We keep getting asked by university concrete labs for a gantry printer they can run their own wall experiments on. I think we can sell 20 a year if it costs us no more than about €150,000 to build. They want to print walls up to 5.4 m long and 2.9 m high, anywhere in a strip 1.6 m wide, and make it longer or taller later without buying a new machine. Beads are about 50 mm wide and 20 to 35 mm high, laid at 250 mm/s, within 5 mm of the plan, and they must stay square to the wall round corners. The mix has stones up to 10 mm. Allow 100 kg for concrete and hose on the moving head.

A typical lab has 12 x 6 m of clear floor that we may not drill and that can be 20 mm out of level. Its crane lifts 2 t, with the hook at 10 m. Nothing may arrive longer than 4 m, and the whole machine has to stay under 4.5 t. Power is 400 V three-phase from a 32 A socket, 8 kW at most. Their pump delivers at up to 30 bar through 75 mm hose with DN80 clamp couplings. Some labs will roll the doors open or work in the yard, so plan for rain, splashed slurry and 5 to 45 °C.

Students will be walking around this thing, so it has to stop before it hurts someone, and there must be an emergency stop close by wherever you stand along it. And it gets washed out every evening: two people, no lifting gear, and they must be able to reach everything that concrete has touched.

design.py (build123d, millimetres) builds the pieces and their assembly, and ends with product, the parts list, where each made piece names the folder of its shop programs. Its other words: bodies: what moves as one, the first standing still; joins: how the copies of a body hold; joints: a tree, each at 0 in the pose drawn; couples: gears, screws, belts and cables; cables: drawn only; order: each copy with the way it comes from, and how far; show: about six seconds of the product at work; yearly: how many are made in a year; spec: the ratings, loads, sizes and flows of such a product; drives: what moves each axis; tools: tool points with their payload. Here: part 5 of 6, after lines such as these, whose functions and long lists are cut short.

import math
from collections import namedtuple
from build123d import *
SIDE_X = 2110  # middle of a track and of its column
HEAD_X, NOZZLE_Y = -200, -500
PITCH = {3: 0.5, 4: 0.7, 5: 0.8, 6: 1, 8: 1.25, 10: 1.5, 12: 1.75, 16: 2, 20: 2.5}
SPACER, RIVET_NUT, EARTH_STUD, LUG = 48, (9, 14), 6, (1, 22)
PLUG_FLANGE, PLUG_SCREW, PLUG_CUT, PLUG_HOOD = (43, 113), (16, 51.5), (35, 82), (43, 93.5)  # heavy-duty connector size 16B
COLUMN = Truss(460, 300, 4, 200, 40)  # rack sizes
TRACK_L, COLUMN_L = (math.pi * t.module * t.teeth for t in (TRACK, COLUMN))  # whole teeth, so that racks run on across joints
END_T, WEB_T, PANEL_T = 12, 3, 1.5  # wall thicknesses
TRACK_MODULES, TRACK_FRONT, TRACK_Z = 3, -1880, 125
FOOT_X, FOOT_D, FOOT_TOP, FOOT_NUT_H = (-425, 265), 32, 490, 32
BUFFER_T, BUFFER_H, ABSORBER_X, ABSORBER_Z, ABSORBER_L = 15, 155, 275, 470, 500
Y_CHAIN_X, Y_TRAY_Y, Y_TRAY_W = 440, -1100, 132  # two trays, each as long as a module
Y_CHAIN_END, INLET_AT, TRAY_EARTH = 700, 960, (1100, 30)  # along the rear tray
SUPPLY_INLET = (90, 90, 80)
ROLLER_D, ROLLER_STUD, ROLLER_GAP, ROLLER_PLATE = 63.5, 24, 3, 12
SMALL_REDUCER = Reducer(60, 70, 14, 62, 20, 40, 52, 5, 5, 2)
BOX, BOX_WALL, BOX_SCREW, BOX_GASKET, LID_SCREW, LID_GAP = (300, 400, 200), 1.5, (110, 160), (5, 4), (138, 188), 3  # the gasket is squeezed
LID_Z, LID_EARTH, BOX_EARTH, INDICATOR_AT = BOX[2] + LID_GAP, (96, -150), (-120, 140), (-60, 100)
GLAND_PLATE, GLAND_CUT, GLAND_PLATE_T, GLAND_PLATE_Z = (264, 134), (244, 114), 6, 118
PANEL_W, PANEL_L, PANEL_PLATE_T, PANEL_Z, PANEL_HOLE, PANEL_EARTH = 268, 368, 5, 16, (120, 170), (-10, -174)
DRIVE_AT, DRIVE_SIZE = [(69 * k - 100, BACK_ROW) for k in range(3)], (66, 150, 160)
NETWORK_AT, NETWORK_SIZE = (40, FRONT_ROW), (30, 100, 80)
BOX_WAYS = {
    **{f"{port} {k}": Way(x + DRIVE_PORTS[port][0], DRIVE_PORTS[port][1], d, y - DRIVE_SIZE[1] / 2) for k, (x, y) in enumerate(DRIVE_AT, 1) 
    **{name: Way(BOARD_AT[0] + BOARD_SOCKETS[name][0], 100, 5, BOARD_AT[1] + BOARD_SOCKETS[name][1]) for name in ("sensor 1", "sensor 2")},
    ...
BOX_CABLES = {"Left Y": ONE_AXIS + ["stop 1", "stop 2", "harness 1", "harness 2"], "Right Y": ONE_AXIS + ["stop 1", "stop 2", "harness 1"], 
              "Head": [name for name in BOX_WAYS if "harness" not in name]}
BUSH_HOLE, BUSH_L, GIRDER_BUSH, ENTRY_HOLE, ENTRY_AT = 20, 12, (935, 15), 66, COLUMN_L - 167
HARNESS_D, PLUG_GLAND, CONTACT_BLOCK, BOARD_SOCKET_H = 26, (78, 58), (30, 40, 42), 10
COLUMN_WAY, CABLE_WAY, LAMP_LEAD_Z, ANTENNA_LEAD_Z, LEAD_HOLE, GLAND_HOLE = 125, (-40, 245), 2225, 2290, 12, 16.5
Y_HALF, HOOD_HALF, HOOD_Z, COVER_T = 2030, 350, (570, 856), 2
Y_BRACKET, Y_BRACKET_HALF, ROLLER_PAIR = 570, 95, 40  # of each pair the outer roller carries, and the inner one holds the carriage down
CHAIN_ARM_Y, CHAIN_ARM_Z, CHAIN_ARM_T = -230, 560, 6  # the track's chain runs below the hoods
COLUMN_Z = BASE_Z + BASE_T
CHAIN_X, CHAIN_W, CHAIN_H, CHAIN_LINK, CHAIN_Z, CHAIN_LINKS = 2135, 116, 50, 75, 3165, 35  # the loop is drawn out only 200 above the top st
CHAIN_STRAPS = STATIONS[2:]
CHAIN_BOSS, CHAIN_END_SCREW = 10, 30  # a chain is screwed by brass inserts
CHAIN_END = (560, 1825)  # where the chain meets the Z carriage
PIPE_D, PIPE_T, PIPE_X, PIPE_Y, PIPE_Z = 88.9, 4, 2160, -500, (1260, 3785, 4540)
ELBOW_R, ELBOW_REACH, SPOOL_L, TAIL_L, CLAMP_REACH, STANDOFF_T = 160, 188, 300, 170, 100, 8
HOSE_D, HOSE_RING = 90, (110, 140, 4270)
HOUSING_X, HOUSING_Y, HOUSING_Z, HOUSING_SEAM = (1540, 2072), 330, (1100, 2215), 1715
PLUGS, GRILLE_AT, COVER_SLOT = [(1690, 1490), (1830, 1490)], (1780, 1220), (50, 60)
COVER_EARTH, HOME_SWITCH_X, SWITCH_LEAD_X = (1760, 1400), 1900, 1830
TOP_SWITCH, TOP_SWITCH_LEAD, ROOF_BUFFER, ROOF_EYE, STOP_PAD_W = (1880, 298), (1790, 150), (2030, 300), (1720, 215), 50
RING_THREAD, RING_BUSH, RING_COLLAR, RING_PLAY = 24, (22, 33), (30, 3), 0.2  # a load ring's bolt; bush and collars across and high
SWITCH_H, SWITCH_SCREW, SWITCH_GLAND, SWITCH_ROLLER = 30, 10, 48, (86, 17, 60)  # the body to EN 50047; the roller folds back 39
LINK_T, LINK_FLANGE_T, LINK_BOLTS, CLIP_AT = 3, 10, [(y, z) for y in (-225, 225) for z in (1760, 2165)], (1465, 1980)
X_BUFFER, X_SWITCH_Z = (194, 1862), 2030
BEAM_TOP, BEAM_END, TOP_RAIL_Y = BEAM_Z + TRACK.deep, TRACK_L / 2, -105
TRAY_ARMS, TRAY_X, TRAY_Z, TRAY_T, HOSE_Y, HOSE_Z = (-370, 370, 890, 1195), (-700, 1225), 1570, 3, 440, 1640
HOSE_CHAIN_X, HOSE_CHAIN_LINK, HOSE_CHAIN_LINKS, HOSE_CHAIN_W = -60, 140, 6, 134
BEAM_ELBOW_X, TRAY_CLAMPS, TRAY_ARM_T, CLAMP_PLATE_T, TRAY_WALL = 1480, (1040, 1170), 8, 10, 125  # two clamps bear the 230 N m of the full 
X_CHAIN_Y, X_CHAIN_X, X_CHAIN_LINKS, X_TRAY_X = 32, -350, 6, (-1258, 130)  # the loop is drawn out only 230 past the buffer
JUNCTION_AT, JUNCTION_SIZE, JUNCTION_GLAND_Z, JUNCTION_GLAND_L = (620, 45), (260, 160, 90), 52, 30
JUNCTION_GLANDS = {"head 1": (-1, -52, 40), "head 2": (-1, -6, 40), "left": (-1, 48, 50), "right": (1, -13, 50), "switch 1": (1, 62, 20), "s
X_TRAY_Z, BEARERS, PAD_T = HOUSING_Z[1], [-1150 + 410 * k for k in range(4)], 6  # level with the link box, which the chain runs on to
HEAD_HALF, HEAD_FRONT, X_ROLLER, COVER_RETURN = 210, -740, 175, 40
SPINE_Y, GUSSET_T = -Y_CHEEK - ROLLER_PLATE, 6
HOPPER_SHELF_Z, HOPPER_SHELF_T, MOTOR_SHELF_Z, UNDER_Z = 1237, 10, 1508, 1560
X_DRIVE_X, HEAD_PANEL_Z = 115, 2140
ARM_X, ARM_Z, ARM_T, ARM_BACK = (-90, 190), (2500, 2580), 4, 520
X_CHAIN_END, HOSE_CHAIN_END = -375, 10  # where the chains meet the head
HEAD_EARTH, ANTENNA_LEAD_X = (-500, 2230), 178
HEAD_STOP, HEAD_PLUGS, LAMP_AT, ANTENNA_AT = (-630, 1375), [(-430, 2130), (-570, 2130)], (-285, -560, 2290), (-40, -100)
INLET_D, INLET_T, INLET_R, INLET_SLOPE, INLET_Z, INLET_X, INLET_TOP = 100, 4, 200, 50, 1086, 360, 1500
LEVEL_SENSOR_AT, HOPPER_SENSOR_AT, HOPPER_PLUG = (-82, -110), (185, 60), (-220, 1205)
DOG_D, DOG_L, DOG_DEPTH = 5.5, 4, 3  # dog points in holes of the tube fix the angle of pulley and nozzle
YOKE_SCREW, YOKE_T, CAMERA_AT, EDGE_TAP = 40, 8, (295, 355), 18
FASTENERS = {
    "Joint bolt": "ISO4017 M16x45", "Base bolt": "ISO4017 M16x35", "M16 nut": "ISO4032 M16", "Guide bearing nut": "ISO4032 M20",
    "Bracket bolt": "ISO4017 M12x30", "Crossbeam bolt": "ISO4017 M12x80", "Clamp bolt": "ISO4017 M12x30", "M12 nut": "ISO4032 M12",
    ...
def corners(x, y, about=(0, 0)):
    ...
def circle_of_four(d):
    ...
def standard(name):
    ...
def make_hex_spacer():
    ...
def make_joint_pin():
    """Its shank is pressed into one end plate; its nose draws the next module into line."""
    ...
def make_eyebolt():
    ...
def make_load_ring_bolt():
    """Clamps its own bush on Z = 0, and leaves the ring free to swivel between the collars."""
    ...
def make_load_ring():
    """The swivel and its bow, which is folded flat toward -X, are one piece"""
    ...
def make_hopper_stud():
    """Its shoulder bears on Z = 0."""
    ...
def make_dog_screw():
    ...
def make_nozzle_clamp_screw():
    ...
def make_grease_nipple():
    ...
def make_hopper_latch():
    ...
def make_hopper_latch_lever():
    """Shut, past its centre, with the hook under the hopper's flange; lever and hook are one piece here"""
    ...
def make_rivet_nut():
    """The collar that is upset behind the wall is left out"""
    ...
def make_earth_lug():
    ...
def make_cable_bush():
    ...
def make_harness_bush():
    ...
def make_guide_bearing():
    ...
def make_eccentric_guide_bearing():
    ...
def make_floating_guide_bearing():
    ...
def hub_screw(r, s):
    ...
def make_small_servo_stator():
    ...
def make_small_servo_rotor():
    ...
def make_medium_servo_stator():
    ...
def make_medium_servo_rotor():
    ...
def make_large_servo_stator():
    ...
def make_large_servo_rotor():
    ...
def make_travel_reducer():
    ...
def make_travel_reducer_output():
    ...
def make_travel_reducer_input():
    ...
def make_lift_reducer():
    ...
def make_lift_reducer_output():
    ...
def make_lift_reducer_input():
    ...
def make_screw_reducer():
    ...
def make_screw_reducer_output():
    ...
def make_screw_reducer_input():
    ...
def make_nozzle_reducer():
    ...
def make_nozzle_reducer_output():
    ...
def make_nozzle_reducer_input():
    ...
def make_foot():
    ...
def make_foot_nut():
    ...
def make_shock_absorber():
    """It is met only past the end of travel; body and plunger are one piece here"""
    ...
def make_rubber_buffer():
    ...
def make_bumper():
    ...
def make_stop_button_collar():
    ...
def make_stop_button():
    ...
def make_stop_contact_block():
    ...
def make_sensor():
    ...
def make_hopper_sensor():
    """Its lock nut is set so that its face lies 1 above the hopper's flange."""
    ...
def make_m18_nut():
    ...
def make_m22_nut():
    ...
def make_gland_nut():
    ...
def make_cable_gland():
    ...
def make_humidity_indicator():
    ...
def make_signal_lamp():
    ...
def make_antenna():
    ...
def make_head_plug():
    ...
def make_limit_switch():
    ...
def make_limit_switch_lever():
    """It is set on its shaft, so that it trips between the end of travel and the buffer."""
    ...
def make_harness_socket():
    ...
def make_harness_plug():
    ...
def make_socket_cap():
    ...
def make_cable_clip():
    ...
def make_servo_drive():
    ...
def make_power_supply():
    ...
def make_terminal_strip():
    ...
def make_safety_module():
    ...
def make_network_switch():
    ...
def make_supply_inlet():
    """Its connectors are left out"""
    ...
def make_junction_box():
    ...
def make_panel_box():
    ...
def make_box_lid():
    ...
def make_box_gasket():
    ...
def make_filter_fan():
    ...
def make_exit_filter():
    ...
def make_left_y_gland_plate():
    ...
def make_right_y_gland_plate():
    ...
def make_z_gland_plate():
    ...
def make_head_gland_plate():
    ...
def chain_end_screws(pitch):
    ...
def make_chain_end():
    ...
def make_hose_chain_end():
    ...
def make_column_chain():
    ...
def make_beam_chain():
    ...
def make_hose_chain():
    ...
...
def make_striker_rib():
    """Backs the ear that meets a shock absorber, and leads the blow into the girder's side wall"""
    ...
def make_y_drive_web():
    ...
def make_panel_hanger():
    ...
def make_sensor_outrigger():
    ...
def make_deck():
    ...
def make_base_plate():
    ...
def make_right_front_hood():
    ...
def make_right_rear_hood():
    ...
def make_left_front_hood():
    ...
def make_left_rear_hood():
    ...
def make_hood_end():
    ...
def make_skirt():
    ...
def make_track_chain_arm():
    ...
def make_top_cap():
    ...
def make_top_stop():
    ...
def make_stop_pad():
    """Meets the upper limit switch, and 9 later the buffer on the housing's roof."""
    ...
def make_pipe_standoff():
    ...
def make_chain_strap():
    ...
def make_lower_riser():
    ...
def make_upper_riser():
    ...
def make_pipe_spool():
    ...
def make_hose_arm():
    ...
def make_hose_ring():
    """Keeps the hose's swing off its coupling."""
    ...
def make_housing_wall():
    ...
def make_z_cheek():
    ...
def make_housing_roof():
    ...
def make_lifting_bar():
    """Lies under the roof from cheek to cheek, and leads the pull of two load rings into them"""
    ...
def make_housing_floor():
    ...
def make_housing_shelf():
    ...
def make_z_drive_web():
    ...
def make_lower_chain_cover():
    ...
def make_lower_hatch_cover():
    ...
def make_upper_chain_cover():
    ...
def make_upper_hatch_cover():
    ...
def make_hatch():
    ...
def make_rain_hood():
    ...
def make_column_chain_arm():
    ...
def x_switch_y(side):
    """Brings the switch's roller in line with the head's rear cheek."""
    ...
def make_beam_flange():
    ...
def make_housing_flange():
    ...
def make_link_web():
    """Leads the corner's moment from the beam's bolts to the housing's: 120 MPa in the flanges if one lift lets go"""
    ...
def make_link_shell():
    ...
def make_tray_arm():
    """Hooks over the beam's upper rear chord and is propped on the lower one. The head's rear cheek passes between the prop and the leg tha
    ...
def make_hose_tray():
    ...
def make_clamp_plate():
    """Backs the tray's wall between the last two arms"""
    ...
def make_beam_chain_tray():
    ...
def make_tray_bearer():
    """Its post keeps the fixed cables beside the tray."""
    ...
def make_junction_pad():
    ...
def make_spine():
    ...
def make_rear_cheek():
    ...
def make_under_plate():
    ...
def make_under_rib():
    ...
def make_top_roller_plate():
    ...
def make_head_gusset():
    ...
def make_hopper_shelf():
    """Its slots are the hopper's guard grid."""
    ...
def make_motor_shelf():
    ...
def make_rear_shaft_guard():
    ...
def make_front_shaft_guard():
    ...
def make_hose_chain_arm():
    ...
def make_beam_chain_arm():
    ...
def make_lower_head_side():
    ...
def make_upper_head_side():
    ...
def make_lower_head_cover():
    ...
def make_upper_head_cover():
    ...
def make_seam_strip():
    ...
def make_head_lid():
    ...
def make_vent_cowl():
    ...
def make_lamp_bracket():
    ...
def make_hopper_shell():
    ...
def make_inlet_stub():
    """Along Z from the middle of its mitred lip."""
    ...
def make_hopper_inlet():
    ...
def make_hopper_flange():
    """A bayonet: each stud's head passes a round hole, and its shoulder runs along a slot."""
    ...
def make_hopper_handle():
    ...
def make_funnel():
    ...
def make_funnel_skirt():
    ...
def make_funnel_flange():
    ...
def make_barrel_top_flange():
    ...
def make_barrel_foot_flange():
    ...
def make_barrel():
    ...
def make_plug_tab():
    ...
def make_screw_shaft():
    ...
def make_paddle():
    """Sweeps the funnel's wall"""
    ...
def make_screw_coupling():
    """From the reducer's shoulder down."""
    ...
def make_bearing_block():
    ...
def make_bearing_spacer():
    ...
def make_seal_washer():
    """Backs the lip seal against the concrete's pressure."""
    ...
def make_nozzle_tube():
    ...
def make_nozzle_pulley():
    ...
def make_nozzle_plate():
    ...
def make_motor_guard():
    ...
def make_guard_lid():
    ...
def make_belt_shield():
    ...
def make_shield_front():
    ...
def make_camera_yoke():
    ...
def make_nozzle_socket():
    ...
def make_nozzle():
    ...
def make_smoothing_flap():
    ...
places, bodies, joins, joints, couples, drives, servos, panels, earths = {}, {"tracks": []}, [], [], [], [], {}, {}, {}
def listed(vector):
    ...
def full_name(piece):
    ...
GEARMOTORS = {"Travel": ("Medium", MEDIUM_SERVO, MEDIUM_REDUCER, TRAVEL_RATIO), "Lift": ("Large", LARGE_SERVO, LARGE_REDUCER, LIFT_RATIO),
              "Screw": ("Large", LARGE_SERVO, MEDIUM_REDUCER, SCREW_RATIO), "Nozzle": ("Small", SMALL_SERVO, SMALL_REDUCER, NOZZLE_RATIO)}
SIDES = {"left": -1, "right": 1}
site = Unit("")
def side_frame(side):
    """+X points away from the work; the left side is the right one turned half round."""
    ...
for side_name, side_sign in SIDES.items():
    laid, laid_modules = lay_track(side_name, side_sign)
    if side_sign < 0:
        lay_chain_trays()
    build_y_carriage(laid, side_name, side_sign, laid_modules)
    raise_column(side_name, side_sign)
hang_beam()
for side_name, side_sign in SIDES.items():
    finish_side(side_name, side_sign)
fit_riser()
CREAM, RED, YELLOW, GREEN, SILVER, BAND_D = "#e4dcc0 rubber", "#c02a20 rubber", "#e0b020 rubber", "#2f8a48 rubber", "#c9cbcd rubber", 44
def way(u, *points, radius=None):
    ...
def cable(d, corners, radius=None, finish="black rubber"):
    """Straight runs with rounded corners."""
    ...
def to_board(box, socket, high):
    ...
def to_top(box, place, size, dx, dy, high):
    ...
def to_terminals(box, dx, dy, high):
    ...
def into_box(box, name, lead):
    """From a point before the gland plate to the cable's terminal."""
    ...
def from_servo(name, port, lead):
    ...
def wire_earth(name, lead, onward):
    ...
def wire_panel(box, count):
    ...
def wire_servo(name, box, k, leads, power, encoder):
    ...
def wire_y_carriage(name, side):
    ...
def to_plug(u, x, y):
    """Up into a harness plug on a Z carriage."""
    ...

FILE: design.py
def wire_column(name, side):
    post, housing = site.within(side_frame(side), "gantry"), site.within(side_frame(side), "beam")
    box, (end_y, end_z) = panels[f"{name} Y carriage"], CHAIN_END
    near, high, low, front = COLUMN.wide / 2 + PANEL_T + CHAIN_H / 2, COLUMN_Z + COLUMN_L + ENTRY_AT + 25, 1140, HOUSING_Y + PLUG_GLAND[1]
    loop = lambda x: way(post, (x, near, CHAIN_Z), (x, near, low), (x, end_y, low), radius=150) + way(housing, (x, end_y, end_z - CHAIN_LINK / 2))
    inside = way(post, (SIDE_X + 20, Y_BRACKET, 735), (SIDE_X, COLUMN_WAY, 735), (SIDE_X, COLUMN_WAY, high - 1200), (CHAIN_X, near - 170, high - 600),
                 (CHAIN_X, near - 170, high), (CHAIN_X, near, high), radius=85)
    for dx in (-36, 36):
        cable(BAND_D, loop(CHAIN_X + dx))
    spare = [(1945, front + 40, 1040), (1720, front + 50, 860), (1530, front + 50, 1060), (1650, front + 30, 1240)] if side < 0 else [(2040, front + 60, 1240)]
    hanging = way(housing, (CHAIN_X, end_y, end_z + 150), (1950, front + 40, end_z + 150), *spare, (PLUGS[1][0], front, 1240)) + to_plug(housing, PLUGS[1][0], 1)
    cable(HARNESS_D, into_box(box, "harness 1", 90)[::-1] + inside + loop(CHAIN_X) + hanging, 130)


def wire_z_carriage(name, side):
    u, box, back, z = site.within(side_frame(side), "beam"), panels[f"{name} Z carriage"], HOUSING_Y - 18, PLUGS[0][1] - 30
    over_shelf = lambda name, lead: into_box(box, name, lead)[0][1]
    below = lambda name, lead, z: [(u.body, Vector(over_shelf(name, lead).X, over_shelf(name, lead).Y, z), None)]
    wire_panel(box, 1)
    wire_servo(f"{name} Z", box, 1, (100, 60, 62, 35), below("motor 1", 62, 1420), below("encoder 1", 35, 1480))
    for k, (x, end) in enumerate(((PLUGS[1][0], 1), (PLUGS[0][0], 1) if side < 0 else (PLUGS[1][0], -1)), 1):
        through_web = [(x, 240, z), (1700, 240, z - 30), (1700, 60, z - 30)] if k == 1 else [(x, 60, z)]
        cable(14, way(u, (x, end * back, z), *(through_web if end > 0 else [(x, -228, z)])) + below(f"cores {k}", 62, z + 40 * (k - 1)) * (end > 0) + into_box(box, f"cores {k}", 62))
    for end in (-1, 1):
        wire_earth((name, end), 50, way(u, (PLUGS[1][0] - PLUG_CUT[0] / 2 + 0.5, end * (HOUSING_Y - 9), COVER_EARTH[1] + LUG[1] + 50)))
    low, out = HOUSING_Z[0] - 45, [(HOME_SWITCH_X, y, HOUSING_Z[0] - SWITCH_H / 2) for y in (SWITCH_GLAND, 100)]
    cable(5, way(u, *out, (SWITCH_LEAD_X, 100, low), (SWITCH_LEAD_X, 0, low), (SWITCH_LEAD_X, 0, 1170)) + below("sensor 1", 22, 1200) + into_box(box, "sensor 1", 22))
    (x, y), high, out = TOP_SWITCH_LEAD, HOUSING_Z[1] + 45, [(x, TOP_SWITCH[1], HOUSING_Z[1] + SWITCH_H / 2) for x in (TOP_SWITCH[0] - SWITCH_GLAND, TOP_SWITCH_LEAD[0])]
    cable(5, way(u, *out, (x, y + 50, high), (x, y, high), (x, y, 1850), (1675, -225, 1850), (1675, -225, 1666)) + into_box(box, "sensor 2", 22))


def to_junction(u, gland, lead):
    end, y, _ = JUNCTION_GLANDS[gland]
    x, y, z = JUNCTION_AT[0] + end * (JUNCTION_SIZE[0] / 2 + JUNCTION_GLAND_L), JUNCTION_AT[1] + y, BEAM_TOP + PAD_T + JUNCTION_GLAND_Z
    return way(u, (x + end * lead, y, z), (x, y, z))


def wire_beam():
    u, left = site.within(body="beam"), site.within(side_frame(-1), "beam")
    front, (x, y), resting = -HOUSING_Y - PLUG_GLAND[1], (CLIP_AT[0] + 36, -HOUSING_Y - 19), X_TRAY_Z + HARNESS_D / 2
    lane, behind = X_CHAIN_Y + 82, X_CHAIN_Y + 102
    cable(HARNESS_D, to_plug(left, PLUGS[0][0], 1) + way(u, (-PLUGS[0][0], front, 1260), (-x + 15, y - 15, 1260), (-x, y, 1800), (-x, y, 2325), (-1660, -120, 2260), (-1660, lane, resting),
                                                       (190, lane, resting)) + to_junction(u, "left", 80), 110)
    cable(HARNESS_D, to_plug(u, PLUGS[1][0], -1) + way(u, (PLUGS[1][0], front, 1270), (x + 20, y - 15, 1330), (x, y, 1800), (x, y, 2050), (1310, y - 8, 2310), (1280, X_CHAIN_Y, 2245))
          + to_junction(u, "right", 200), 130)
    for k, side in enumerate(SIDES.values(), 1):
        x, y, z = side * (BEAM_END - SWITCH_H / 2), side * x_switch_y(side), X_TRAY_Z + 3
        cable(5, way(u, (x, y, X_SWITCH_Z + SWITCH_GLAND), (x, y, z + 20), (x - side * 60, behind, z), *[(X_TRAY_X[1], behind, z)] * (side < 0), (JUNCTION_AT[0] + 250 + side * 45, behind + 8 * (side < 0), z)) + to_junction(u, f"switch {k}", 45))
    head, low, far, high = site.within(Pos(HEAD_X, 0, 0), "head"), X_TRAY_Z + TRAY_T + CHAIN_H / 2, -1175, ARM_Z[0] - CHAIN_ARM_T - CHAIN_H / 2
    side_x = -HEAD_HALF - COVER_T - PLUG_GLAND[1]
    loop = lambda y, start: way(u, (start, y, low), (far, y, low), (far, y, high))
    for k, (y, z) in enumerate(HEAD_PLUGS):
        track, out = X_CHAIN_Y + 22 * k - 11, (-330, -500)[k]
        hanging = way(head, (-270, -330, high), (-320, y + 60 * k, 2150), (out, y + 90 * (1 - k), 1950), (out - 10, y + 90 * (1 - k), 1600), (side_x, y - 90 * (1 - k), 1600), (side_x, y, 1900), (side_x, y, z - PLUG_GLAND[0]))
        cable(20, to_junction(u, f"head {k + 1}", 70)[::-1] + loop(track, X_TRAY_X[1] + 50) + way(head, (-215, track, high), radius=75) + hanging, 135)
    for dy in (-40, 40):
        cable(BAND_D - 8, loop(X_CHAIN_Y + dy, X_CHAIN_X) + way(head, (X_CHAIN_END, X_CHAIN_Y + dy, high)), 135)


def wire_head():
    u, box, inner = site.within(Pos(HEAD_X, 0, 0), "head"), panels["head"], GUSSET_T + CONTACT_BLOCK[2] - HEAD_HALF
    from_below = lambda name, z: into_box(box, name, HEAD_PANEL_Z - BOX[1] / 2 - GLAND_PLATE_T - z)
    wire_panel(box, len(DRIVE_AT))
    cable(5, to_board(box, "network", 133)[::-1] + to_top(box, NETWORK_AT, NETWORK_SIZE, 4, 26, 133), finish=RED)
    cable(6, to_top(box, NETWORK_AT, NETWORK_SIZE, 4, -34, 125)[::-1] + to_terminals(box, -8, -34, 125), finish=SILVER)
    for k in (3, 4):
        cable(5, to_terminals(box, 12 * k - 48, -46, 133)[::-1] + way(box, (60, 8 * k - 176, 133)) + to_board(box, f"sensor {k}", 133))
    wire_earth("head cover", 55, way(u, (9 - COVER_T - HEAD_HALF, HEAD_PLUGS[0][0] - PLUG_CUT[0] / 2 + 0.5, HEAD_EARTH[1] - LUG[1] - 55)))
    wire_servo("E", box, 1, (70, 40, 110, 70), way(u, (-159, -380, 1787)), way(u, (-135, -330, 1815)))
    wire_servo("X", box, 3, (70, 45, 100, 130), [], way(u, (140, -370, 1782)))
    y, z = NOZZLE_Y + HOPPER_PLUG[0], HOPPER_PLUG[1]
    for port, d, dx, high in (("motor", 10, 0, 1895), ("encoder", 7, -8, 1875)):
        cable(d, from_servo("U", port, 70 + dx) + way(u, (190 + dx, y, 850), (dx, y, z - 150), (dx, y, z - 85)), 70)
        cable(d, way(u, (dx, y, z + 14), (dx, y, 1480), (-40, -660, high)) + from_below(port + " 2", high))
    for k, (y, z) in enumerate(HEAD_PLUGS, 1):
        x = BOX_WAYS[f"cores {k}"].x
        cable(14, way(u, (18 - COVER_T - HEAD_HALF, y, z - 20), (x, y, z - 20), (x, y, 1870)) + from_below(f"cores {k}", 1870))
    for v, k in ((-1, "1"), (1, "2")):
        (y, z), x = HEAD_STOP, v * -inner
        cable(6, way(u, (x, y, z), (v * 110, y, z), (v * 110, -400, z)) + from_below("stop " + k, 1440))
        x, rise, behind = v * CAMERA_AT[0], CABLE_WAY[0] + v * 3.5, NOZZLE_Y + CABLE_WAY[1]
        cable(6, way(u, (x, -422, CAMERA_AT[1] + 44), (x, -422, 470), (v * 110, -425, 560), (v * 60, -380, 760), (rise, behind, 900), (rise, behind, 1310)) + from_below("camera " + k, 1370), finish=SILVER)
    for name, (x, y), bend in (("sensor 1", LEVEL_SENSOR_AT, 1340), ("hopper", HOPPER_SENSOR_AT, 1320)):
        cable(5, way(u, (x, NOZZLE_Y + y, HOPPER_SHELF_Z + HOPPER_SHELF_T + 40), (x, NOZZLE_Y + y, bend)) + from_below(name, bend + 20))
    x, y, z = LAMP_AT
    cable(5, way(u, (x, y, z - 14), (x, y, LAMP_LEAD_Z), (-150, y, LAMP_LEAD_Z), (-150, -500, 1950), (-75, -420, 1875), (-75, -300, 1875)) + from_below("sensor 2", 1900))
    (x, y), inside = ANTENNA_AT, SPINE_Y - 35
    cable(5, way(u, (x, y, ARM_Z[1] - 14), (x, y, ANTENNA_LEAD_Z), (ANTENNA_LEAD_X, y, ANTENNA_LEAD_Z), (ANTENNA_LEAD_X, inside, ANTENNA_LEAD_Z), (ANTENNA_LEAD_X, inside, 1855)) + from_below("antenna", 1855))


def wire_track():
    ground, u, box, x = site.within(side_frame(-1) * Pos(SIDE_X, 0, 0)), site.within(side_frame(-1) * Pos(SIDE_X, 0, 0), "gantry"), panels["left Y carriage"], Y_CHAIN_X
    low, high, far, arm, rear = TRACK_Z + TRAY_T + CHAIN_H / 2, CHAIN_ARM_Z - CHAIN_ARM_T - CHAIN_H / 2, 640, CHAIN_ARM_Y + CHAIN_LINK / 2, Y_TRAY_Y + TRACK_L
    loop = lambda x, start: way(ground, (x, -rear - start, low), (x, far, low), (x, far, high), radius=200) + way(u, (x, arm, high))
    wire_earth("tray", 20, way(ground, *[(x + TRAY_EARTH[1], -rear - INLET_AT - SUPPLY_INLET[1] / 2 - y, TRACK_Z + 20) for y in (25, 0)]))
    for dx in (-36, 36):
        cable(BAND_D, loop(x + dx, Y_CHAIN_END))
    cable(HARNESS_D, loop(x, INLET_AT - SUPPLY_INLET[1] / 2) + way(u, (x, -400, high), (280, -400, high), (50, -400, 750), (50, Y_BRACKET, 750)) + into_box(box, "harness 2", 130), 90)


def lay_hoses():
    post, beam, head, socket = site.within(body="gantry"), site.within(body="beam"), site.within(Pos(HEAD_X, 0, 0), "head"), TAIL_L - 30
    x, tail = PIPE_X - 2 * ELBOW_REACH, HOSE_Z - ELBOW_REACH - socket
    cable(HOSE_D, way(post, (x, PIPE_Y, PIPE_Z[2] - socket), (x, PIPE_Y, 3600), (1900, -800, 2400), (1860, -1050, 1350), (1655, -1000, 700), (1470, -650, 110), (1200, 100, 190), (1270, HOSE_Y, 650))
          + way(beam, (BEAM_ELBOW_X, HOSE_Y, tail - 190), (BEAM_ELBOW_X, HOSE_Y, tail)), 1500, CREAM)
    cable(12, way(beam, *[(BEAM_ELBOW_X + HOSE_D / 2 + out, HOSE_Y, z) for out, z in ((0, HOSE_Z - ELBOW_R), (85, HOSE_Z - ELBOW_R), (85, tail - 70), (0, tail - 70))]))  # whip restraint
    far, high = -1180, ARM_Z[1] + HOSE_CHAIN_W / 2
    loop = way(beam, (far, HOSE_Y, HOSE_Z), (far, HOSE_Y, high))
    cable(HOSE_D, way(beam, (BEAM_ELBOW_X - ELBOW_REACH - SPOOL_L - socket, HOSE_Y, HOSE_Z)) + loop
          + way(head, (560, HOSE_Y, high), radius=375) + way(head, (480, -400, high - 30), (265, -520, 2300), (265, NOZZLE_Y, 2000), (INLET_X, NOZZLE_Y, 1770), (INLET_X, NOZZLE_Y, INLET_TOP + socket)), 500, CREAM)
    cable(124, way(beam, (HOSE_CHAIN_X, HOSE_Y, HOSE_Z)) + loop + way(head, (HOSE_CHAIN_END, HOSE_Y, high)), 500)


for side_name, side_sign in SIDES.items():
    wire_y_carriage(side_name, side_sign)
    wire_column(side_name, side_sign)
    wire_z_carriage(side_name, side_sign)
wire_track()
wire_beam()
wire_head()
lay_hoses()


def copies(name, piece):
    return [spot * piece for spot in places[name]]


if __name__ == "__main__":
    assembly = Compound(children=[
        *copies("Foot", make_foot()),  # Foot
        *copies("Levelling nut", make_foot_nut()),  # Levelling nut
        *copies("Short crossbeam", make_short_crossbeam()),  # Short crossbeam
        *copies("Crossbeam sleeve", make_crossbeam_sleeve()),  # Crossbeam sleeve
        *copies("Rivet nut", make_rivet_nut()),  # Rivet nut
        *copies("Lock nut", make_foot_nut()),  # Lock nut
        *copies("Track light chord", make_track_light_chord()),  # Track light chord
        *copies("Track cross lattice", make_track_cross_lattice()),  # Track cross lattice
        *copies("Track end plate", make_track_end_plate()),  # Track end plate
        *copies("Track main chord", make_track_main_chord()),  # Track main chord
        *copies("Track side lattice", make_track_side_lattice()),  # Track side lattice
        *copies("Track rail", make_track_rail()),  # Track rail
        *copies("Track rack seat", make_track_rack_seat()),  # Track rack seat
        *copies("Track panel", make_track_panel()),  # Track panel
        *copies("Joint pin", make_joint_pin()),  # Joint pin
        *copies("Track rack", make_track_rack()),  # Track rack
        *copies("Track rack screw", standard(FASTENERS["Track rack screw"])),  # Track rack screw
        *copies("Crossbeam bolt", standard(FASTENERS["Crossbeam bolt"])),  # Crossbeam bolt
        *copies("M12 nut", standard(FASTENERS["M12 nut"])),  # M12 nut
        *copies("Joint bolt", standard(FASTENERS["Joint bolt"])),  # Joint bolt
        *copies("M16 nut", standard(FASTENERS["M16 nut"])),  # M16 nut
        *copies("Fishplate", make_fishplate()),  # Fishplate
        *copies("Bracket bolt, thread lock", standard(FASTENERS["Bracket bolt"])),  # Bracket bolt, thread lock
        *copies("Track chain tray", make_track_chain_tray()),  # Track chain tray
        *copies("Earth stud", standard(FASTENERS["Earth stud"])),  # Earth stud
        *copies("Earth lug", make_earth_lug()),  # Earth lug
        *copies("M6 nut", standard(FASTENERS["M6 nut"])),  # M6 nut
        *copies("Chain end", make_chain_end()),  # Chain end
        *copies("Chain screw, thread lock", standard(FASTENERS["Chain screw"])),  # Chain screw, thread lock
        *copies("Supply inlet", make_supply_inlet()),  # Supply inlet
        *copies("Box screw, thread lock", standard(FASTENERS["Box screw"])),  # Box screw, thread lock
        *copies("M5 nut", standard(FASTENERS["M5 nut"])),  # M5 nut
        *copies("Cover screw, thread lock", standard(FASTENERS["Cover screw"])),  # Cover screw, thread lock
        *copies("Girder", make_girder()),  # Girder
        *copies("Striker bulkhead", make_striker_bulkhead()),  # Striker bulkhead
        *copies("Striker rib", make_striker_rib()),  # Striker rib
        *copies("Y drive web", make_y_drive_web()),  # Y drive web
        *copies("Roller bracket", make_roller_bracket()),  # Roller bracket
        *copies("Roller bulkhead", make_roller_bulkhead()),  # Roller bulkhead
        *copies("Sensor outrigger", make_sensor_outrigger()),  # Sensor outrigger
        *copies("Panel hanger", make_panel_hanger()),  # Panel hanger
        *copies("Deck", make_deck()),  # Deck
        *copies("Track chain arm", make_track_chain_arm()),  # Track chain arm
        *copies("Cable bush", make_cable_bush()),  # Cable bush
        *copies("Eccentric guide bearing", make_eccentric_guide_bearing()),  # Eccentric guide bearing
        *copies("Floating guide bearing", make_floating_guide_bearing()),  # Floating guide bearing
        *copies("Guide bearing", make_guide_bearing()),  # Guide bearing
        *copies("Guide bearing nut", standard(FASTENERS["Guide bearing nut"])),  # Guide bearing nut
        *copies("Rail sensor", make_sensor()),  # Rail sensor
        *copies("M18 nut", make_m18_nut()),  # M18 nut
        *copies("Travel reducer", make_travel_reducer()),  # Travel reducer
        *copies("Travel reducer output", make_travel_reducer_output()),  # Travel reducer output
        *copies("Travel reducer input", make_travel_reducer_input()),  # Travel reducer input
        *copies("Medium servo stator", make_medium_servo_stator()),  # Medium servo stator
        *copies("Medium servo rotor", make_medium_servo_rotor()),  # Medium servo rotor
        *copies("Hub screw, thread lock", standard(FASTENERS["Hub screw"])),  # Hub screw, thread lock
        *copies("Medium servo screw", standard(FASTENERS["Medium servo screw"])),  # Medium servo screw
        *copies("Medium drive plate", make_medium_drive_plate()),  # Medium drive plate
        *copies("Medium reducer screw", standard(FASTENERS["Medium reducer screw"])),  # Medium reducer screw
        *copies("M10 washer", standard(FASTENERS["M10 washer"])),  # M10 washer
        *copies("Medium plate screw", standard(FASTENERS["Medium plate screw"])),  # Medium plate screw
        *copies("Panel box", make_panel_box()),  # Panel box
        *copies("Drive panel", make_drive_panel()),  # Drive panel
        *copies("Board standoff", standard(FASTENERS["Board standoff"])),  # Board standoff
        *copies("Carriage board", make_carriage_board()),  # Carriage board

        *copies("Board screw, thread lock", standard(FASTENERS["Board screw"])),  # Board screw, thread lock
        *copies("Servo drive", make_servo_drive()),  # Servo drive
        *copies("Tab screw, nylon patch", standard(FASTENERS["Tab screw"])),  # Tab screw, nylon patch
        *copies("Power supply", make_power_supply()),  # Power supply
        *copies("Terminal strip", make_terminal_strip()),  # Terminal strip
        *copies("Safety module", make_safety_module()),  # Safety module
        *copies("Network switch", make_network_switch()),  # Network switch
        *copies("Panel screw, thread lock", standard(FASTENERS["Panel screw"])),  # Panel screw, thread lock
        *copies("Filter fan", make_filter_fan()),  # Filter fan
        *copies("Exit filter", make_exit_filter()),  # Exit filter
        *copies("Left Y gland plate", make_left_y_gland_plate()),  # Left Y gland plate
        *copies("Right Y gland plate", make_right_y_gland_plate()),  # Right Y gland plate
        *copies("Z gland plate", make_z_gland_plate()),  # Z gland plate
        *copies("Head gland plate", make_head_gland_plate()),  # Head gland plate
        *copies("Box lid", make_box_lid()),  # Box lid
        *copies("Box gasket", make_box_gasket()),  # Box gasket
        *copies("Lid screw, nylon patch", standard(FASTENERS["Lid screw"])),  # Lid screw, nylon patch
        *copies("Travel pinion", make_travel_pinion()),  # Travel pinion
        *copies("Pinion washer", make_pinion_washer()),  # Pinion washer
        *copies("Pinion screw, thread lock", standard(FASTENERS["Pinion screw"])),  # Pinion screw, thread lock
        *copies("Buffer plate", make_buffer_plate()),  # Buffer plate
        *copies("Shock absorber", make_shock_absorber()),  # Shock absorber
        *copies("Left rear hood", make_left_rear_hood()),  # Left rear hood
        *copies("Hood end", make_hood_end()),  # Hood end
        *copies("Bumper", make_bumper()),  # Bumper
        *copies("Stop button collar", make_stop_button_collar()),  # Stop button collar
        *copies("Stop button", make_stop_button()),  # Stop button
        *copies("Stop contact block", make_stop_contact_block()),  # Stop contact block
        *copies("Left front hood", make_left_front_hood()),  # Left front hood
        *copies("Humidity indicator", make_humidity_indicator()),  # Humidity indicator
        *copies("Skirt", make_skirt()),  # Skirt
        *copies("Base plate", make_base_plate()),  # Base plate
        *copies("Rubber buffer", make_rubber_buffer()),  # Rubber buffer
        *copies("Column light chord", make_column_light_chord()),  # Column light chord
        *copies("Column back lattice", make_column_back_lattice()),  # Column back lattice
        *copies("Column end plate", make_column_end_plate()),  # Column end plate
        *copies("Column main chord", make_column_main_chord()),  # Column main chord
        *copies("Column side lattice", make_column_side_lattice()),  # Column side lattice
        *copies("Column face", make_column_face()),  # Column face
        *copies("Column rail", make_column_rail()),  # Column rail
        *copies("Column rack seat", make_column_rack_seat()),  # Column rack seat
        *copies("Column panel", make_column_panel()),  # Column panel
        *copies("Column rack", make_column_rack()),  # Column rack
        *copies("Column rack screw", standard(FASTENERS["Column rack screw"])),  # Column rack screw
        *copies("Base bolt", standard(FASTENERS["Base bolt"])),  # Base bolt
        *copies("Column entry panel", make_column_entry_panel()),  # Column entry panel
        *copies("Harness bush", make_harness_bush()),  # Harness bush
        *copies("Long crossbeam", make_long_crossbeam()),  # Long crossbeam
        *copies("Right front hood", make_right_front_hood()),  # Right front hood
        *copies("Right rear hood", make_right_rear_hood()),  # Right rear hood
        *copies("Beam panel", make_beam_panel()),  # Beam panel
        *copies("Tray bearer", make_tray_bearer()),  # Tray bearer
        *copies("Junction pad", make_junction_pad()),  # Junction pad
        *copies("Beam chain tray", make_beam_chain_tray()),  # Beam chain tray
        *copies("Tray arm", make_tray_arm()),  # Tray arm
        *copies("Clamp plate", make_clamp_plate()),  # Clamp plate
        *copies("Hose tray", make_hose_tray()),  # Hose tray
        *copies("Beam chain", make_beam_chain()),  # Beam chain
        *copies("Junction box", make_junction_box()),  # Junction box
        *copies("Spine", make_spine()),  # Spine
        *copies("Under plate", make_under_plate()),  # Under plate
        *copies("Rear cheek", make_rear_cheek()),  # Rear cheek
        *copies("Under rib", make_under_rib()),  # Under rib
        *copies("Hopper shelf", make_hopper_shelf()),  # Hopper shelf
        *copies("Motor shelf", make_motor_shelf()),  # Motor shelf
        *copies("Head gusset", make_head_gusset()),  # Head gusset
        *copies("Hose chain arm", make_hose_chain_arm()),  # Hose chain arm
        *copies("Top roller plate", make_top_roller_plate()),  # Top roller plate
        *copies("Beam chain arm", make_beam_chain_arm()),  # Beam chain arm
        *copies("Rear shaft guard", make_rear_shaft_guard()),  # Rear shaft guard
        *copies("Steady bush", make_steady_bush()),  # Steady bush
        *copies("Hose chain end", make_hose_chain_end()),  # Hose chain end
        *copies("Antenna", make_antenna()),  # Antenna
        *copies("Screw reducer", make_screw_reducer()),  # Screw reducer
        *copies("Screw reducer output", make_screw_reducer_output()),  # Screw reducer output
        *copies("Screw reducer input", make_screw_reducer_input()),  # Screw reducer input
        *copies("Large servo stator", make_large_servo_stator()),  # Large servo stator
        *copies("Large servo rotor", make_large_servo_rotor()),  # Large servo rotor
        *copies("Large servo screw", standard(FASTENERS["Large servo screw"])),  # Large servo screw
        *copies("Screw coupling", make_screw_coupling()),  # Screw coupling
        *copies("Set screw, thread lock", standard(FASTENERS["Set screw"])),  # Set screw, thread lock
        *copies("Screw shaft", make_screw_shaft()),  # Screw shaft
        *copies("Screw flight", make_screw_flight()),  # Screw flight
        *copies("Paddle", make_paddle()),  # Paddle
        *copies("Cross pin", standard(FASTENERS["Cross pin"])),  # Cross pin
        *copies("Cross pin nut", standard(FASTENERS["Cross pin nut"])),  # Cross pin nut
        *copies("Front shaft guard", make_front_shaft_guard()),  # Front shaft guard
        *copies("M10 nut", standard(FASTENERS["M10 nut"])),  # M10 nut
        *copies("Level sensor", make_sensor()),  # Level sensor
        *copies("Hopper sensor", make_hopper_sensor()),  # Hopper sensor
        *copies("Hopper stud, thread lock", make_hopper_stud()),  # Hopper stud, thread lock
        *copies("Funnel flange", make_funnel_flange()),  # Funnel flange
        *copies("Funnel skirt", make_funnel_skirt()),  # Funnel skirt
        *copies("Funnel", make_funnel()),  # Funnel
        *copies("Hopper shell", make_hopper_shell()),  # Hopper shell
        *copies("Inlet stub", make_inlet_stub()),  # Inlet stub
        *copies("Hopper inlet", make_hopper_inlet()),  # Hopper inlet
        *copies("Inlet collar", make_inlet_collar()),  # Inlet collar
        *copies("Plug tab", make_plug_tab()),  # Plug tab
        *copies("Hopper handle", make_hopper_handle()),  # Hopper handle
        *copies("Hopper flange", make_hopper_flange()),  # Hopper flange
        *copies("Barrel dowel", standard(FASTENERS["Barrel dowel"])),  # Barrel dowel
        *copies("Head plug", make_head_plug()),  # Head plug
        *copies("M22 nut", make_m22_nut()),  # M22 nut
        *copies("Barrel", make_barrel()),  # Barrel
        *copies("Barrel foot flange", make_barrel_foot_flange()),  # Barrel foot flange
        *copies("Barrel top flange", make_barrel_top_flange()),  # Barrel top flange
        *copies("O-ring", standard(FASTENERS["O-ring"])),  # O-ring
        *copies("Flange bolt", standard(FASTENERS["Flange bolt"])),  # Flange bolt
        *copies("Bearing block", make_bearing_block()),  # Bearing block
        *copies("Grease nipple", make_grease_nipple()),  # Grease nipple
        *copies("Wiper", make_wiper()),  # Wiper
        *copies("Lip seal", make_lip_seal()),  # Lip seal
        *copies("Seal washer", make_seal_washer()),  # Seal washer
        *copies("Nozzle tube", make_nozzle_tube()),  # Nozzle tube
        *copies("Nozzle bearing inner ring", make_nozzle_bearing_inner_ring()),  # Nozzle bearing inner ring
        *copies("Nozzle bearing outer ring", make_nozzle_bearing_outer_ring()),  # Nozzle bearing outer ring
        *copies("Bearing spacer", make_bearing_spacer()),  # Bearing spacer
        *copies("Nozzle plate", make_nozzle_plate()),  # Nozzle plate
        *copies("Nozzle reducer", make_nozzle_reducer()),  # Nozzle reducer
        *copies("Nozzle reducer output", make_nozzle_reducer_output()),  # Nozzle reducer output
        *copies("Nozzle reducer input", make_nozzle_reducer_input()),  # Nozzle reducer input
        *copies("Small servo stator", make_small_servo_stator()),  # Small servo stator
        *copies("Small servo rotor", make_small_servo_rotor()),  # Small servo rotor
        *copies("Small servo screw", standard(FASTENERS["Small servo screw"])),  # Small servo screw
        *copies("Small reducer screw", standard(FASTENERS["Small reducer screw"])),  # Small reducer screw
        *copies("Cog", make_cog()),  # Cog
        *copies("Cog set screw, thread lock", standard(FASTENERS["Cog set screw"])),  # Cog set screw, thread lock
        *copies("Block screw", standard(FASTENERS["Block screw"])),  # Block screw
        *copies("Nozzle pulley", make_nozzle_pulley()),  # Nozzle pulley
        *copies("Dog screw, thread lock", make_dog_screw()),  # Dog screw, thread lock
        *copies("Toothed belt", make_toothed_belt()),  # Toothed belt
        *copies("Motor guard", make_motor_guard()),  # Motor guard
        *copies("Guard lid", make_guard_lid()),  # Guard lid
        *copies("Belt shield", make_belt_shield()),  # Belt shield
        *copies("Shield front", make_shield_front()),  # Shield front
        *copies("Camera yoke", make_camera_yoke()),  # Camera yoke
        *copies("Camera", make_camera()),  # Camera
        *copies("Camera screw, nylon patch", standard(FASTENERS["Camera screw"])),  # Camera screw, nylon patch
        *copies("Long cover screw, thread lock", standard(FASTENERS["Long cover screw"])),  # Long cover screw, thread lock
        *copies("Nozzle socket", make_nozzle_socket()),  # Nozzle socket
        *copies("Nozzle", make_nozzle()),  # Nozzle
        *copies("Smoothing flap", make_smoothing_flap()),  # Smoothing flap
        *copies("Flap screw, thread lock", standard(FASTENERS["Flap screw"])),  # Flap screw, thread lock
        *copies("Socket O-ring", standard(FASTENERS["Socket O-ring"])),  # Socket O-ring
        *copies("Nozzle clamp screw, nylon patch", make_nozzle_clamp_screw()),  # Nozzle clamp screw, nylon patch
        *copies("Hopper latch", make_hopper_latch()),  # Hopper latch
        *copies("Hopper latch lever", make_hopper_latch_lever()),  # Hopper latch lever
        *copies("Latch screw, thread lock", standard(FASTENERS["Latch screw"])),  # Latch screw, thread lock
        *copies("Inlet gasket", make_inlet_gasket()),  # Inlet gasket
        *copies("Inlet hose tail", make_inlet_hose_tail()),  # Inlet hose tail
        *copies("Inlet coupling shell", make_inlet_coupling_shell()),  # Inlet coupling shell
        *copies("Coupling bolt", standard(FASTENERS["Coupling bolt"])),  # Coupling bolt
        *copies("Hex spacer", make_hex_spacer()),  # Hex spacer
        *copies("Upper head cover", make_upper_head_cover()),  # Upper head cover
        *copies("Upper head side", make_upper_head_side()),  # Upper head side
        *copies("Head lid", make_head_lid()),  # Head lid
        *copies("Seam strip", make_seam_strip()),  # Seam strip
        *copies("Lamp bracket", make_lamp_bracket()),  # Lamp bracket
        *copies("Vent cowl", make_vent_cowl()),  # Vent cowl
        *copies("Cable gland", make_cable_gland()),  # Cable gland
        *copies("Gland nut", make_gland_nut()),  # Gland nut
        *copies("Signal lamp", make_signal_lamp()),  # Signal lamp
        *copies("Harness socket", make_harness_socket()),  # Harness socket
        *copies("Socket screw", standard(FASTENERS["Socket screw"])),  # Socket screw
        *copies("Lower head cover", make_lower_head_cover()),  # Lower head cover
        *copies("Lower head side", make_lower_head_side()),  # Lower head side
        *copies("Short cover screw, thread lock", standard(FASTENERS["Short cover screw"])),  # Short cover screw, thread lock
        *copies("Beam flange", make_beam_flange()),  # Beam flange
        *copies("Housing flange", make_housing_flange()),  # Housing flange
        *copies("Link web", make_link_web()),  # Link web
        *copies("Link shell", make_link_shell()),  # Link shell
        *copies("Limit switch", make_limit_switch()),  # Limit switch
        *copies("Limit switch lever", make_limit_switch_lever()),  # Limit switch lever
        *copies("Switch screw, thread lock", standard(FASTENERS["Switch screw"])),  # Switch screw, thread lock
        *copies("Cable clip", make_cable_clip()),  # Cable clip
        *copies("Housing wall", make_housing_wall()),  # Housing wall
        *copies("Housing floor", make_housing_floor()),  # Housing floor
        *copies("Z drive web", make_z_drive_web()),  # Z drive web
        *copies("Housing shelf", make_housing_shelf()),  # Housing shelf
        *copies("Z cheek", make_z_cheek()),  # Z cheek
        *copies("Lifting bar", make_lifting_bar()),  # Lifting bar
        *copies("Housing roof", make_housing_roof()),  # Housing roof
        *copies("Lift reducer", make_lift_reducer()),  # Lift reducer
        *copies("Lift reducer output", make_lift_reducer_output()),  # Lift reducer output
        *copies("Lift reducer input", make_lift_reducer_input()),  # Lift reducer input
        *copies("Large drive plate", make_large_drive_plate()),  # Large drive plate
        *copies("Large reducer screw", standard(FASTENERS["Large reducer screw"])),  # Large reducer screw
        *copies("M12 washer", standard(FASTENERS["M12 washer"])),  # M12 washer
        *copies("Large plate screw", standard(FASTENERS["Large plate screw"])),  # Large plate screw
        *copies("Load ring bolt", make_load_ring_bolt()),  # Load ring bolt
        *copies("Load ring", make_load_ring()),  # Load ring
        *copies("Eyebolt", make_eyebolt()),  # Eyebolt
        *copies("Hose chain", make_hose_chain()),  # Hose chain
        *copies("Pipe spool", make_pipe_spool()),  # Pipe spool
        *copies("Pipe collar", make_pipe_collar()),  # Pipe collar
        *copies("Pipe clamp", make_pipe_clamp()),  # Pipe clamp
        *copies("Pipe clamp strap", make_pipe_clamp_strap()),  # Pipe clamp strap
        *copies("Pipe clamp screw, thread lock", standard(FASTENERS["Pipe clamp screw"])),  # Pipe clamp screw, thread lock
        *copies("Pipe gasket", make_pipe_gasket()),  # Pipe gasket
        *copies("Hose tail", make_hose_tail()),  # Hose tail
        *copies("Pipe coupling shell", make_pipe_coupling_shell()),  # Pipe coupling shell
        *copies("Pipe elbow", make_pipe_elbow()),  # Pipe elbow
        *copies("Tray clamp bolt, thread lock", standard(FASTENERS["Tray clamp bolt"])),  # Tray clamp bolt, thread lock
        *copies("Clamp bolt, thread lock", standard(FASTENERS["Clamp bolt"])),  # Clamp bolt, thread lock
        *copies("Lift pinion", make_lift_pinion()),  # Lift pinion
        *copies("Harness plug", make_harness_plug()),  # Harness plug
        *copies("Top cap", make_top_cap()),  # Top cap
        *copies("Top stop", make_top_stop()),  # Top stop
        *copies("Stop pad", make_stop_pad()),  # Stop pad
        *copies("Column chain", make_column_chain()),  # Column chain
        *copies("Chain strap", make_chain_strap()),  # Chain strap
        *copies("Lower hatch cover", make_lower_hatch_cover()),  # Lower hatch cover
        *copies("Rain hood", make_rain_hood()),  # Rain hood
        *copies("Upper hatch cover", make_upper_hatch_cover()),  # Upper hatch cover
        *copies("Socket cap", make_socket_cap()),  # Socket cap
        *copies("Lower chain cover", make_lower_chain_cover()),  # Lower chain cover
        *copies("Upper chain cover", make_upper_chain_cover()),  # Upper chain cover
        *copies("Hatch", make_hatch()),  # Hatch
        *copies("Column chain arm", make_column_chain_arm()),  # Column chain arm
        *copies("Pipe standoff", make_pipe_standoff()),  # Pipe standoff
        *copies("Upper riser", make_upper_riser()),  # Upper riser
        *copies("Hose arm", make_hose_arm()),  # Hose arm
        *copies("Hose ring", make_hose_ring()),  # Hose ring
        *copies("Lower riser", make_lower_riser()),  # Lower riser
    ])


# ======== The product
def made(material, finish, *names):
    return {n: {"folder": n.lower().replace(" ", "_"), "material": material, "finish": finish} for n in names}


def bought(name, finish, grams, *threads, material="steel C45"):
    return {"bought": name, "finish": finish, "material": material, "grams": grams, **({"threads": list(threads)} if threads else {})}


def thread(d, start, end, male=False, pitch=None):
    return {"male": male, "d": d, "pitch": pitch or PITCH[d], "from": listed(start), "to": listed(end)}


def reducer_pieces(kind, rating, grams):
    _, s, r, ratio = GEARMOTORS[kind]
    name = f"planetary gearbox size {r.d}, {ratio}:1, {rating}, sealed, for a {s.flange} flange"
    taps = [thread(r.screw, (x, y, 0), (x, y, -2 * r.screw)) for x, y in circle_of_four(r.circle)]
    taps += [thread(s.screw, (x, y, -r.length), (x, y, 20 - r.length)) for x, y in circle_of_four(s.circle)]
    centre = [thread(12, (0, 0, r.shaft_l), (0, 0, r.shaft_l - 30))] * (r is not SMALL_REDUCER)
    (x, z), hub = hub_screw(r, s), 14 * s.shaft
    return {f"{kind} reducer": bought(name, "#3b3f44 paint", 0.67 * grams - hub, *taps), f"{kind} reducer output": bought(name, "steel C45", 0.33 * grams, *centre),
            f"{kind} reducer input": bought(name, "steel C45", hub, thread(5, (x, -0.75, z), (x, -12, z)))}


def servo_pieces(size, rating, grams):
    name = f"AC servo motor 400 V {rating}, multi-turn absolute encoder, IP65"
    return {f"{size} servo stator": bought(name, "black paint", 0.7 * grams, material="aluminium 6061-T6"), f"{size} servo rotor": bought(name, "steel C45", 0.3 * grams)}


def chain_threads(h, screws):
    return [thread(6, (x, 0, h * top), (x, 0, h - CHAIN_BOSS if top else CHAIN_BOSS)) for x, top in screws]


def box_threads():
    ends = ((LID_SCREW, LID_Z, LID_Z - 14), (PANEL_HOLE, PANEL_Z, PANEL_Z - 10), (BOX_SCREW, 0, 12))
    return [thread(6, (x, y, mouth), (x, y, floor)) for pattern, mouth, floor in ends for x, y in corners(*pattern)]


def chain_end_threads(pitch):
    return [thread(6, (x, y, 0), (x, y, CHAIN_BOSS)) for x, y in chain_end_screws(pitch)]


S355, S235, DC01, STAINLESS, ZINC = "structural steel S355", "mild steel S235", "steel DC01", "stainless steel 304", "zinc steel"
WHITE, GREY, NAVY, BLUE, BLACK, STONE = "#dcdee6 paint", "#b4b3a4 paint", "#1d2338 paint", "#1f62c4 paint", "#17171a paint", "#8b8a86 paint"
PIPE_GREY, PLASTIC, BOX_GREY, BOX_PLASTIC = "#b8c1d0 paint", "#18181b plastic", "#c9ccc8 paint", "#c9ccc8 plastic"
LATCH_NAME = "toggle latch 2 kN with adjustable hook and safety catch, stainless"
STOP_NAME, NOZZLE_BEARING = "emergency stop button 22 mm, 2 NC contacts, IP67", "deep groove ball bearing 61915-2RS, 75 x 105 x 16"
SWITCH_NAME, CLAMP_NAME = "roller lever limit switch EN 50047, adjustable, 24 V, IP67", "two-piece pipe clamp 89 with M12 boss"
LOAD_RING_NAME = "swivel load ring M16 to EN 1677-1, 1500 kg in every direction, for sling legs up to 45 degrees from plumb"
pieces = {
    **made(S355, GREY, "Track main chord", "Track light chord", "Track end plate", "Track side lattice", "Track cross lattice", "Track rail", "Track rack seat",
           "Column main chord", "Column light chord", "Column end plate", "Column side lattice", "Column back lattice", "Column rail", "Column rack seat",
           "Girder", "Roller bracket", "Roller bulkhead", "Striker bulkhead", "Striker rib", "Y drive web", "Sensor outrigger", "Deck", "Base plate", "Buffer plate", "Top cap",
           "Tray bearer", "Junction pad"),
    **made(S235, GREY, "Beam chain tray", "Panel hanger", "Track chain arm"),
    **made(DC01, NAVY, "Track panel", "Beam panel", "Column panel", "Column entry panel", "Column face"),
    **made(S355, NAVY, "Top stop", "Stop pad", "Hose arm", "Hose ring", "Tray arm", "Clamp plate"),
    **made(S235, BLACK, "Hose tray", "Track chain tray"),
    **made(DC01, BLACK, "Seam strip", "Front shaft guard"),
    **made("steel C45", "steel C45", "Track rack", "Column rack"),
    **made("case-hardening steel 16MnCr5", "blackened steel", "Travel pinion", "Lift pinion"),
    **made(S355, ZINC, "Fishplate", "Long crossbeam", "Short crossbeam", "Medium drive plate", "Large drive plate", "Pinion washer"),
    **made(S235, ZINC, "Crossbeam sleeve", "Drive panel", "Column chain arm", "Chain strap", "Pipe standoff", "Camera yoke"),
    **made(S355, WHITE, "Housing wall", "Z cheek", "Lifting bar", "Housing roof", "Housing floor", "Housing shelf", "Z drive web", "Beam flange", "Housing flange", "Link web",
           "Spine", "Rear cheek", "Under plate", "Under rib", "Top roller plate", "Head gusset", "Hopper shelf", "Motor shelf", "Beam chain arm"),
    **made(S235, WHITE, "Link shell", "Hose chain arm", "Lamp bracket", "Hood end", "Rear shaft guard"),
    **made(DC01, WHITE, "Right front hood", "Right rear hood", "Left front hood", "Left rear hood", "Skirt", "Lower chain cover", "Lower hatch cover", "Upper chain cover",
           "Upper hatch cover", "Hatch", "Rain hood", "Lower head cover", "Upper head cover", "Lower head side", "Upper head side", "Head lid", "Vent cowl"),
    **made(S355, PIPE_GREY, "Lower riser", "Upper riser", "Pipe spool"),
    **made(STAINLESS, BLUE, "Hopper shell", "Inlet stub", "Hopper inlet", "Hopper handle", "Hopper flange", "Funnel", "Funnel skirt", "Funnel flange", "Plug tab", "Barrel", "Barrel top flange", "Barrel foot flange",
           "Motor guard", "Guard lid"),
    **made(STAINLESS, STONE, "Belt shield", "Shield front", "Nozzle socket", "Nozzle"),
    **made(STAINLESS, STAINLESS, "Screw shaft", "Paddle", "Screw coupling", "Bearing block", "Seal washer", "Bearing spacer", "Nozzle plate", "Smoothing flap"),
    **made("stainless steel 420", "stainless steel 420", "Nozzle tube"),
    **made("aluminium 6061-T6", "aluminium 6061-T6", "Nozzle pulley"),
    **made("FR4", "green plastic", "Carriage board"),
    **{full_name(name): {"bought": size} for name, size in FASTENERS.items()},
    # The pinions are overhung, so their gearboxes are of the heavy kind. A lift's carries 430 N m and tilts it with 720 (900 and 1520 at the peak), a travel drive's 113 and 220 (250 and 480).
    **reducer_pieces("Travel", "250 N m, 450 peak, taper roller output bearings for 9 kN and 750 N m of tilt", 8000),
    **reducer_pieces("Lift", "600 N m, 1080 peak, taper roller output bearings for 15 kN and 1900 N m of tilt", 21000),
    **reducer_pieces("Screw", "140 N m, 250 peak, taper roller output bearings for 9 kN", 8500), **reducer_pieces("Nozzle", "40 N m, 64 peak", 1200),
    **servo_pieces("Small", "400 W 1.27 N m 3000 rpm", 1600),
    **servo_pieces("Medium", "750 W 2.4 N m 3000 rpm, 24 V brake 3.2 N m", 3800),
    **servo_pieces("Large", "1.5 kW 9.5 N m 1500 rpm, 24 V spring brake 16 N m", 10500),
    **{name: bought(f"combined track roller bearing 63.5 mm, with an adjustable axial roller{how}, M20 stud", "steel C45", 650, thread(20, (0, 0, ROLLER_PLATE - 1), (0, 0, 34), True), material="bearing steel 100Cr6")
       for name, how in (("Guide bearing", ""), ("Eccentric guide bearing", ", eccentric"), ("Floating guide bearing", " set back 2 mm, eccentric"))},
    "Joint pin": bought("locating pin 20 x 34 with a taper nose, hardened and ground", "blackened steel", 75, material="case-hardening steel 16MnCr5"),
    "Eyebolt": bought("lifting eyebolt DIN 580 M16, 700 kg", ZINC, 280, thread(16, (0, 0, 0), (0, 0, -27), True)),
    "Load ring bolt": bought(LOAD_RING_NAME, ZINC, 190, thread(16, (0, 0, 0), (0, 0, -RING_THREAD), True), material="alloy steel 42CrMo4"),
    "Load ring": bought(LOAD_RING_NAME, ZINC, 440, material="alloy steel 42CrMo4"),
    full_name("Hopper stud"): bought("shoulder screw ISO 7379 12 x 10, M10, stainless", STAINLESS, 35, thread(10, (0, 0, 0), (0, 0, -16), True), material=STAINLESS),
    full_name("Dog screw"): bought("set screw with dog point ISO 4028 M8 x 16, stainless", STAINLESS, 5, thread(8, (0, 0, DOG_L + 1), (0, 0, 16), True), material=STAINLESS),
    full_name("Nozzle clamp screw"): bought("hexagon set screw with dog point DIN 561 M8 x 30", ZINC, 16, thread(8, (0, 0, DOG_L + 1), (0, 0, 30), True)),
    "Grease nipple": bought("grease nipple DIN 71412 M6, stainless", STAINLESS, 3, thread(6, (0, 0, 0), (0, 0, -5.5), True), material=STAINLESS),
    "Hopper latch": bought(LATCH_NAME, STAINLESS, 40, material=STAINLESS),
    "Hopper latch lever": bought(LATCH_NAME, STAINLESS, 110, material=STAINLESS),
    "Steady bush": bought("flanged plain bearing 40 x 44 x 14, dry-running polymer", "#d8c878 plastic", 7, material="acetal (POM)"),
    "Wiper": bought("polyurethane face wiper 60 x 76 x 6", "#c8a030 rubber", 8, material="TPU"),
    "Panel box": bought("sheet steel enclosure 300 x 400 x 200, IP55, with welded bosses", BOX_GREY, 5000, *box_threads(), material=DC01),
    "Box lid": bought("screw-on cover for a sheet steel enclosure 300 x 400", BOX_GREY, 1650, material=DC01),
    "Box gasket": bought("enclosure gasket 5 x 4, self-adhesive", "black rubber", 30, material="rubber EPDM"),
    "Filter fan": bought("filter fan 24 V 4 W with a fine filter mat, IP55, snaps into a 92 x 92 cut-out", BOX_PLASTIC, 250, material="PC-ABS V0"),
    "Exit filter": bought("exit filter with a fine filter mat, IP55, snaps into a 92 x 92 cut-out", BOX_PLASTIC, 90, material="PC-ABS V0"),
    **{f"{box} gland plate": bought(f"membrane cable entry plate with strain relief, IP65, snap-in, {len(ways)} grommets used", BOX_PLASTIC, 250, material="PA6 V0") for box, ways in BOX_CABLES.items()},
    "Hex spacer": bought("hex spacer M6 x 48, male and female", ZINC, 50, thread(6, (0, 0, 0), (0, 0, -10), True), thread(6, (0, 0, SPACER), (0, 0, SPACER - 20))),
    "Rivet nut": bought("rivet nut M6, knurled, flush head", ZINC, 4, thread(6, (0, 0, -4), (0, 0, -RIVET_NUT[1])), material=S235),
    "Earth lug": bought("serrated ring terminal M6 for a 6 mm2 earth wire", "tin", 3, material="copper"),
    "Cable bush": bought("rubber grommet for a 20 mm hole", "black rubber", 3, material="rubber EPDM"),
    "Harness bush": bought("rubber grommet for a 66 mm hole", "black rubber", 5, material="rubber EPDM"),
    "Foot": bought("scaffold base jack 32 x 490", ZINC, 2500, thread(FOOT_D, (0, 0, 5), (0, 0, FOOT_TOP), True, 6), material=S235),
    "Levelling nut": bought("scaffold jack wing nut 32", "#a8402c paint", 450, thread(FOOT_D, (0, 0, 0), (0, 0, FOOT_NUT_H), pitch=6), material="ductile iron"),
    "Lock nut": bought("scaffold jack wing nut 32, galvanised", ZINC, 450, thread(FOOT_D, (0, 0, 0), (0, 0, FOOT_NUT_H), pitch=6), material="ductile iron"),
    "Shock absorber": bought("spring shock absorber, 100 stroke, M16 stud", ZINC, 5200, thread(16, (0, 0, 0), (0, 0, -BUFFER_T - 60), True)),
    "Rubber buffer": bought("rubber buffer 50 x 60, M10 stud", "black rubber", 180, thread(10, (0, 0, 0), (0, 0, -12), True), material="rubber EPDM"),
    "Bumper": bought("safety edge 540, 100 deep with 60 of overtravel, 24 V, with an 8k2 end resistor", "black rubber", 700, material="rubber EPDM"),
    "Stop button collar": bought(STOP_NAME, "#f0b41e plastic", 35, thread(22, (0, 0, 0), (0, 0, -16), True, 1.5), material="PA6"),
    "Stop button": bought(STOP_NAME, "#d23420 plastic", 20, material="PA6"),
    "Stop contact block": bought("contact block 2 NC for a 22 mm button", PLASTIC, 45, thread(22, (0, 0, 0), (0, 0, 18), pitch=1.5), material="PA6"),
    "Rail sensor": bought("inductive sensor M18, 12 mm, 24 V", "chrome", 90, thread(18, (0, 0, 0), (0, 0, -44), True, 1), material=STAINLESS),
    "Level sensor": bought("ultrasonic level sensor M18, 24 V", "chrome", 90, thread(18, (0, 0, 0), (0, 0, -44), True, 1), material=STAINLESS),
    "Hopper sensor": bought("inductive safety sensor M18, two channels, 24 V", "chrome", 70, thread(18, (0, 0, 0), (0, 0, 1 - HOPPER_SHELF_T), True, 1), material=STAINLESS),
    "M18 nut": bought("lock nut M18 x 1", "chrome", 8, thread(18, (0, 0, 0), (0, 0, 5), pitch=1), material=STAINLESS),
    "M22 nut": bought("lock nut M22 x 1.5", "chrome", 10, thread(22, (0, 0, 0), (0, 0, 5), pitch=1.5), material=STAINLESS),
    "Humidity indicator": bought("humidity indicator plug M18", "#9a9da0 plastic", 15, thread(18, (0, 0, 0), (0, 0, -14), True, 1), material="PC"),
    "Signal lamp": bought("LED signal tower with beeper, IO-Link, 24 V 3 W", "#d6d6dc plastic", 380, thread(22, (0, 0, 0), (0, 0, -14), True, 1.5), material="PC"),
    "Antenna": bought("WLAN antenna, M18 foot", PLASTIC, 60, thread(18, (0, 0, 0), (0, 0, -14), True, 1), material="ASA"),
    "Head plug": bought("hybrid servo connector M23, keyed, with its bulkhead socket", "#eeeeee plastic", 160, thread(22, (0, 0, 0), (0, 0, -14), True, 1.5), material="PA6"),
    "Limit switch": bought(SWITCH_NAME, PLASTIC, 100, material="PA6-GF30"),
    "Limit switch lever": bought(SWITCH_NAME, ZINC, 30, material=S235),
    "Harness socket": bought("heavy-duty connector socket size 16B, 400 V 35 A with signal and Ethernet inserts", "#4a4d52 plastic", 280, material="PA6-GF30"),
    "Harness plug": bought("heavy-duty connector plug size 16B, keyed, with two snap latches", PLASTIC, 380, material="PA6-GF30"),
    "Socket cap": bought("connector cap size 16B with two snap latches", "#8d9096 plastic", 70, material="PA6"),
    "Cable clip": bought("cable clip 31 mm", PLASTIC, 20, material="PA6"),
    "Servo drive": bought("servo drive 3 x 400 V, 6 A, 18 A peak, EtherCAT in and out, safe stop, safe brake control and safe torque off, brake resistor", "#34373c plastic", 1700, material="PC-ABS V0"),
    "Power supply": bought("power supply 3 x 400 V to 24 V 10 A", "aluminium 6061-T6", 900, material="aluminium 5052-H32"),
    "Terminal strip": bought("terminal strip 400 V 35 A with 10 A circuit breaker, earth terminals, and separate signal terminals and RJ45 couplers", "#a9abad plastic", 550, material="PA6 V0"),
    "Safety module": bought("safety I/O module 24 V, EtherCAT with FSoE, PL e: two-channel and safety edge inputs, three delayed two-channel outputs, four IO-Link ports", "#e0b020 plastic", 250, material="PC-ABS V0"),
    "Network switch": bought("PoE switch with WLAN access point, 24 V in, two 48 V ports of 15 W", "#34373c plastic", 300, material="PC-ABS V0"),
    "Supply inlet": bought("mains inlet connector 3 x 400 V 32 A with earth, EtherCAT and Ethernet, in a box IP66", "#6f7378 paint", 800, material="aluminium A380"),
    "Cable gland": bought("cable gland M16 for 4 to 8 mm", PLASTIC, 6, thread(16, (0, 0, 0), (0, 0, -14), True, 1.5), material="PA6"),
    "Gland nut": bought("lock nut M16 x 1.5", "chrome", 6, thread(16, (0, 0, 0), (0, 0, 5), pitch=1.5), material=STAINLESS),
    "Junction box": bought("junction box 260 x 160 x 90, IP66, with cable glands, terminals for 400 V 35 A and an EtherCAT and Ethernet junction", "#6f7378 paint", 2800, material="aluminium A380"),
    "Column chain": bought("energy chain 98 x 37 inside, R150, with brass inserts", PLASTIC, 5400, *chain_threads(CHAIN_H, [(z - CHAIN_Z, 1) for z in CHAIN_STRAPS]), material="PA6-GF30"),
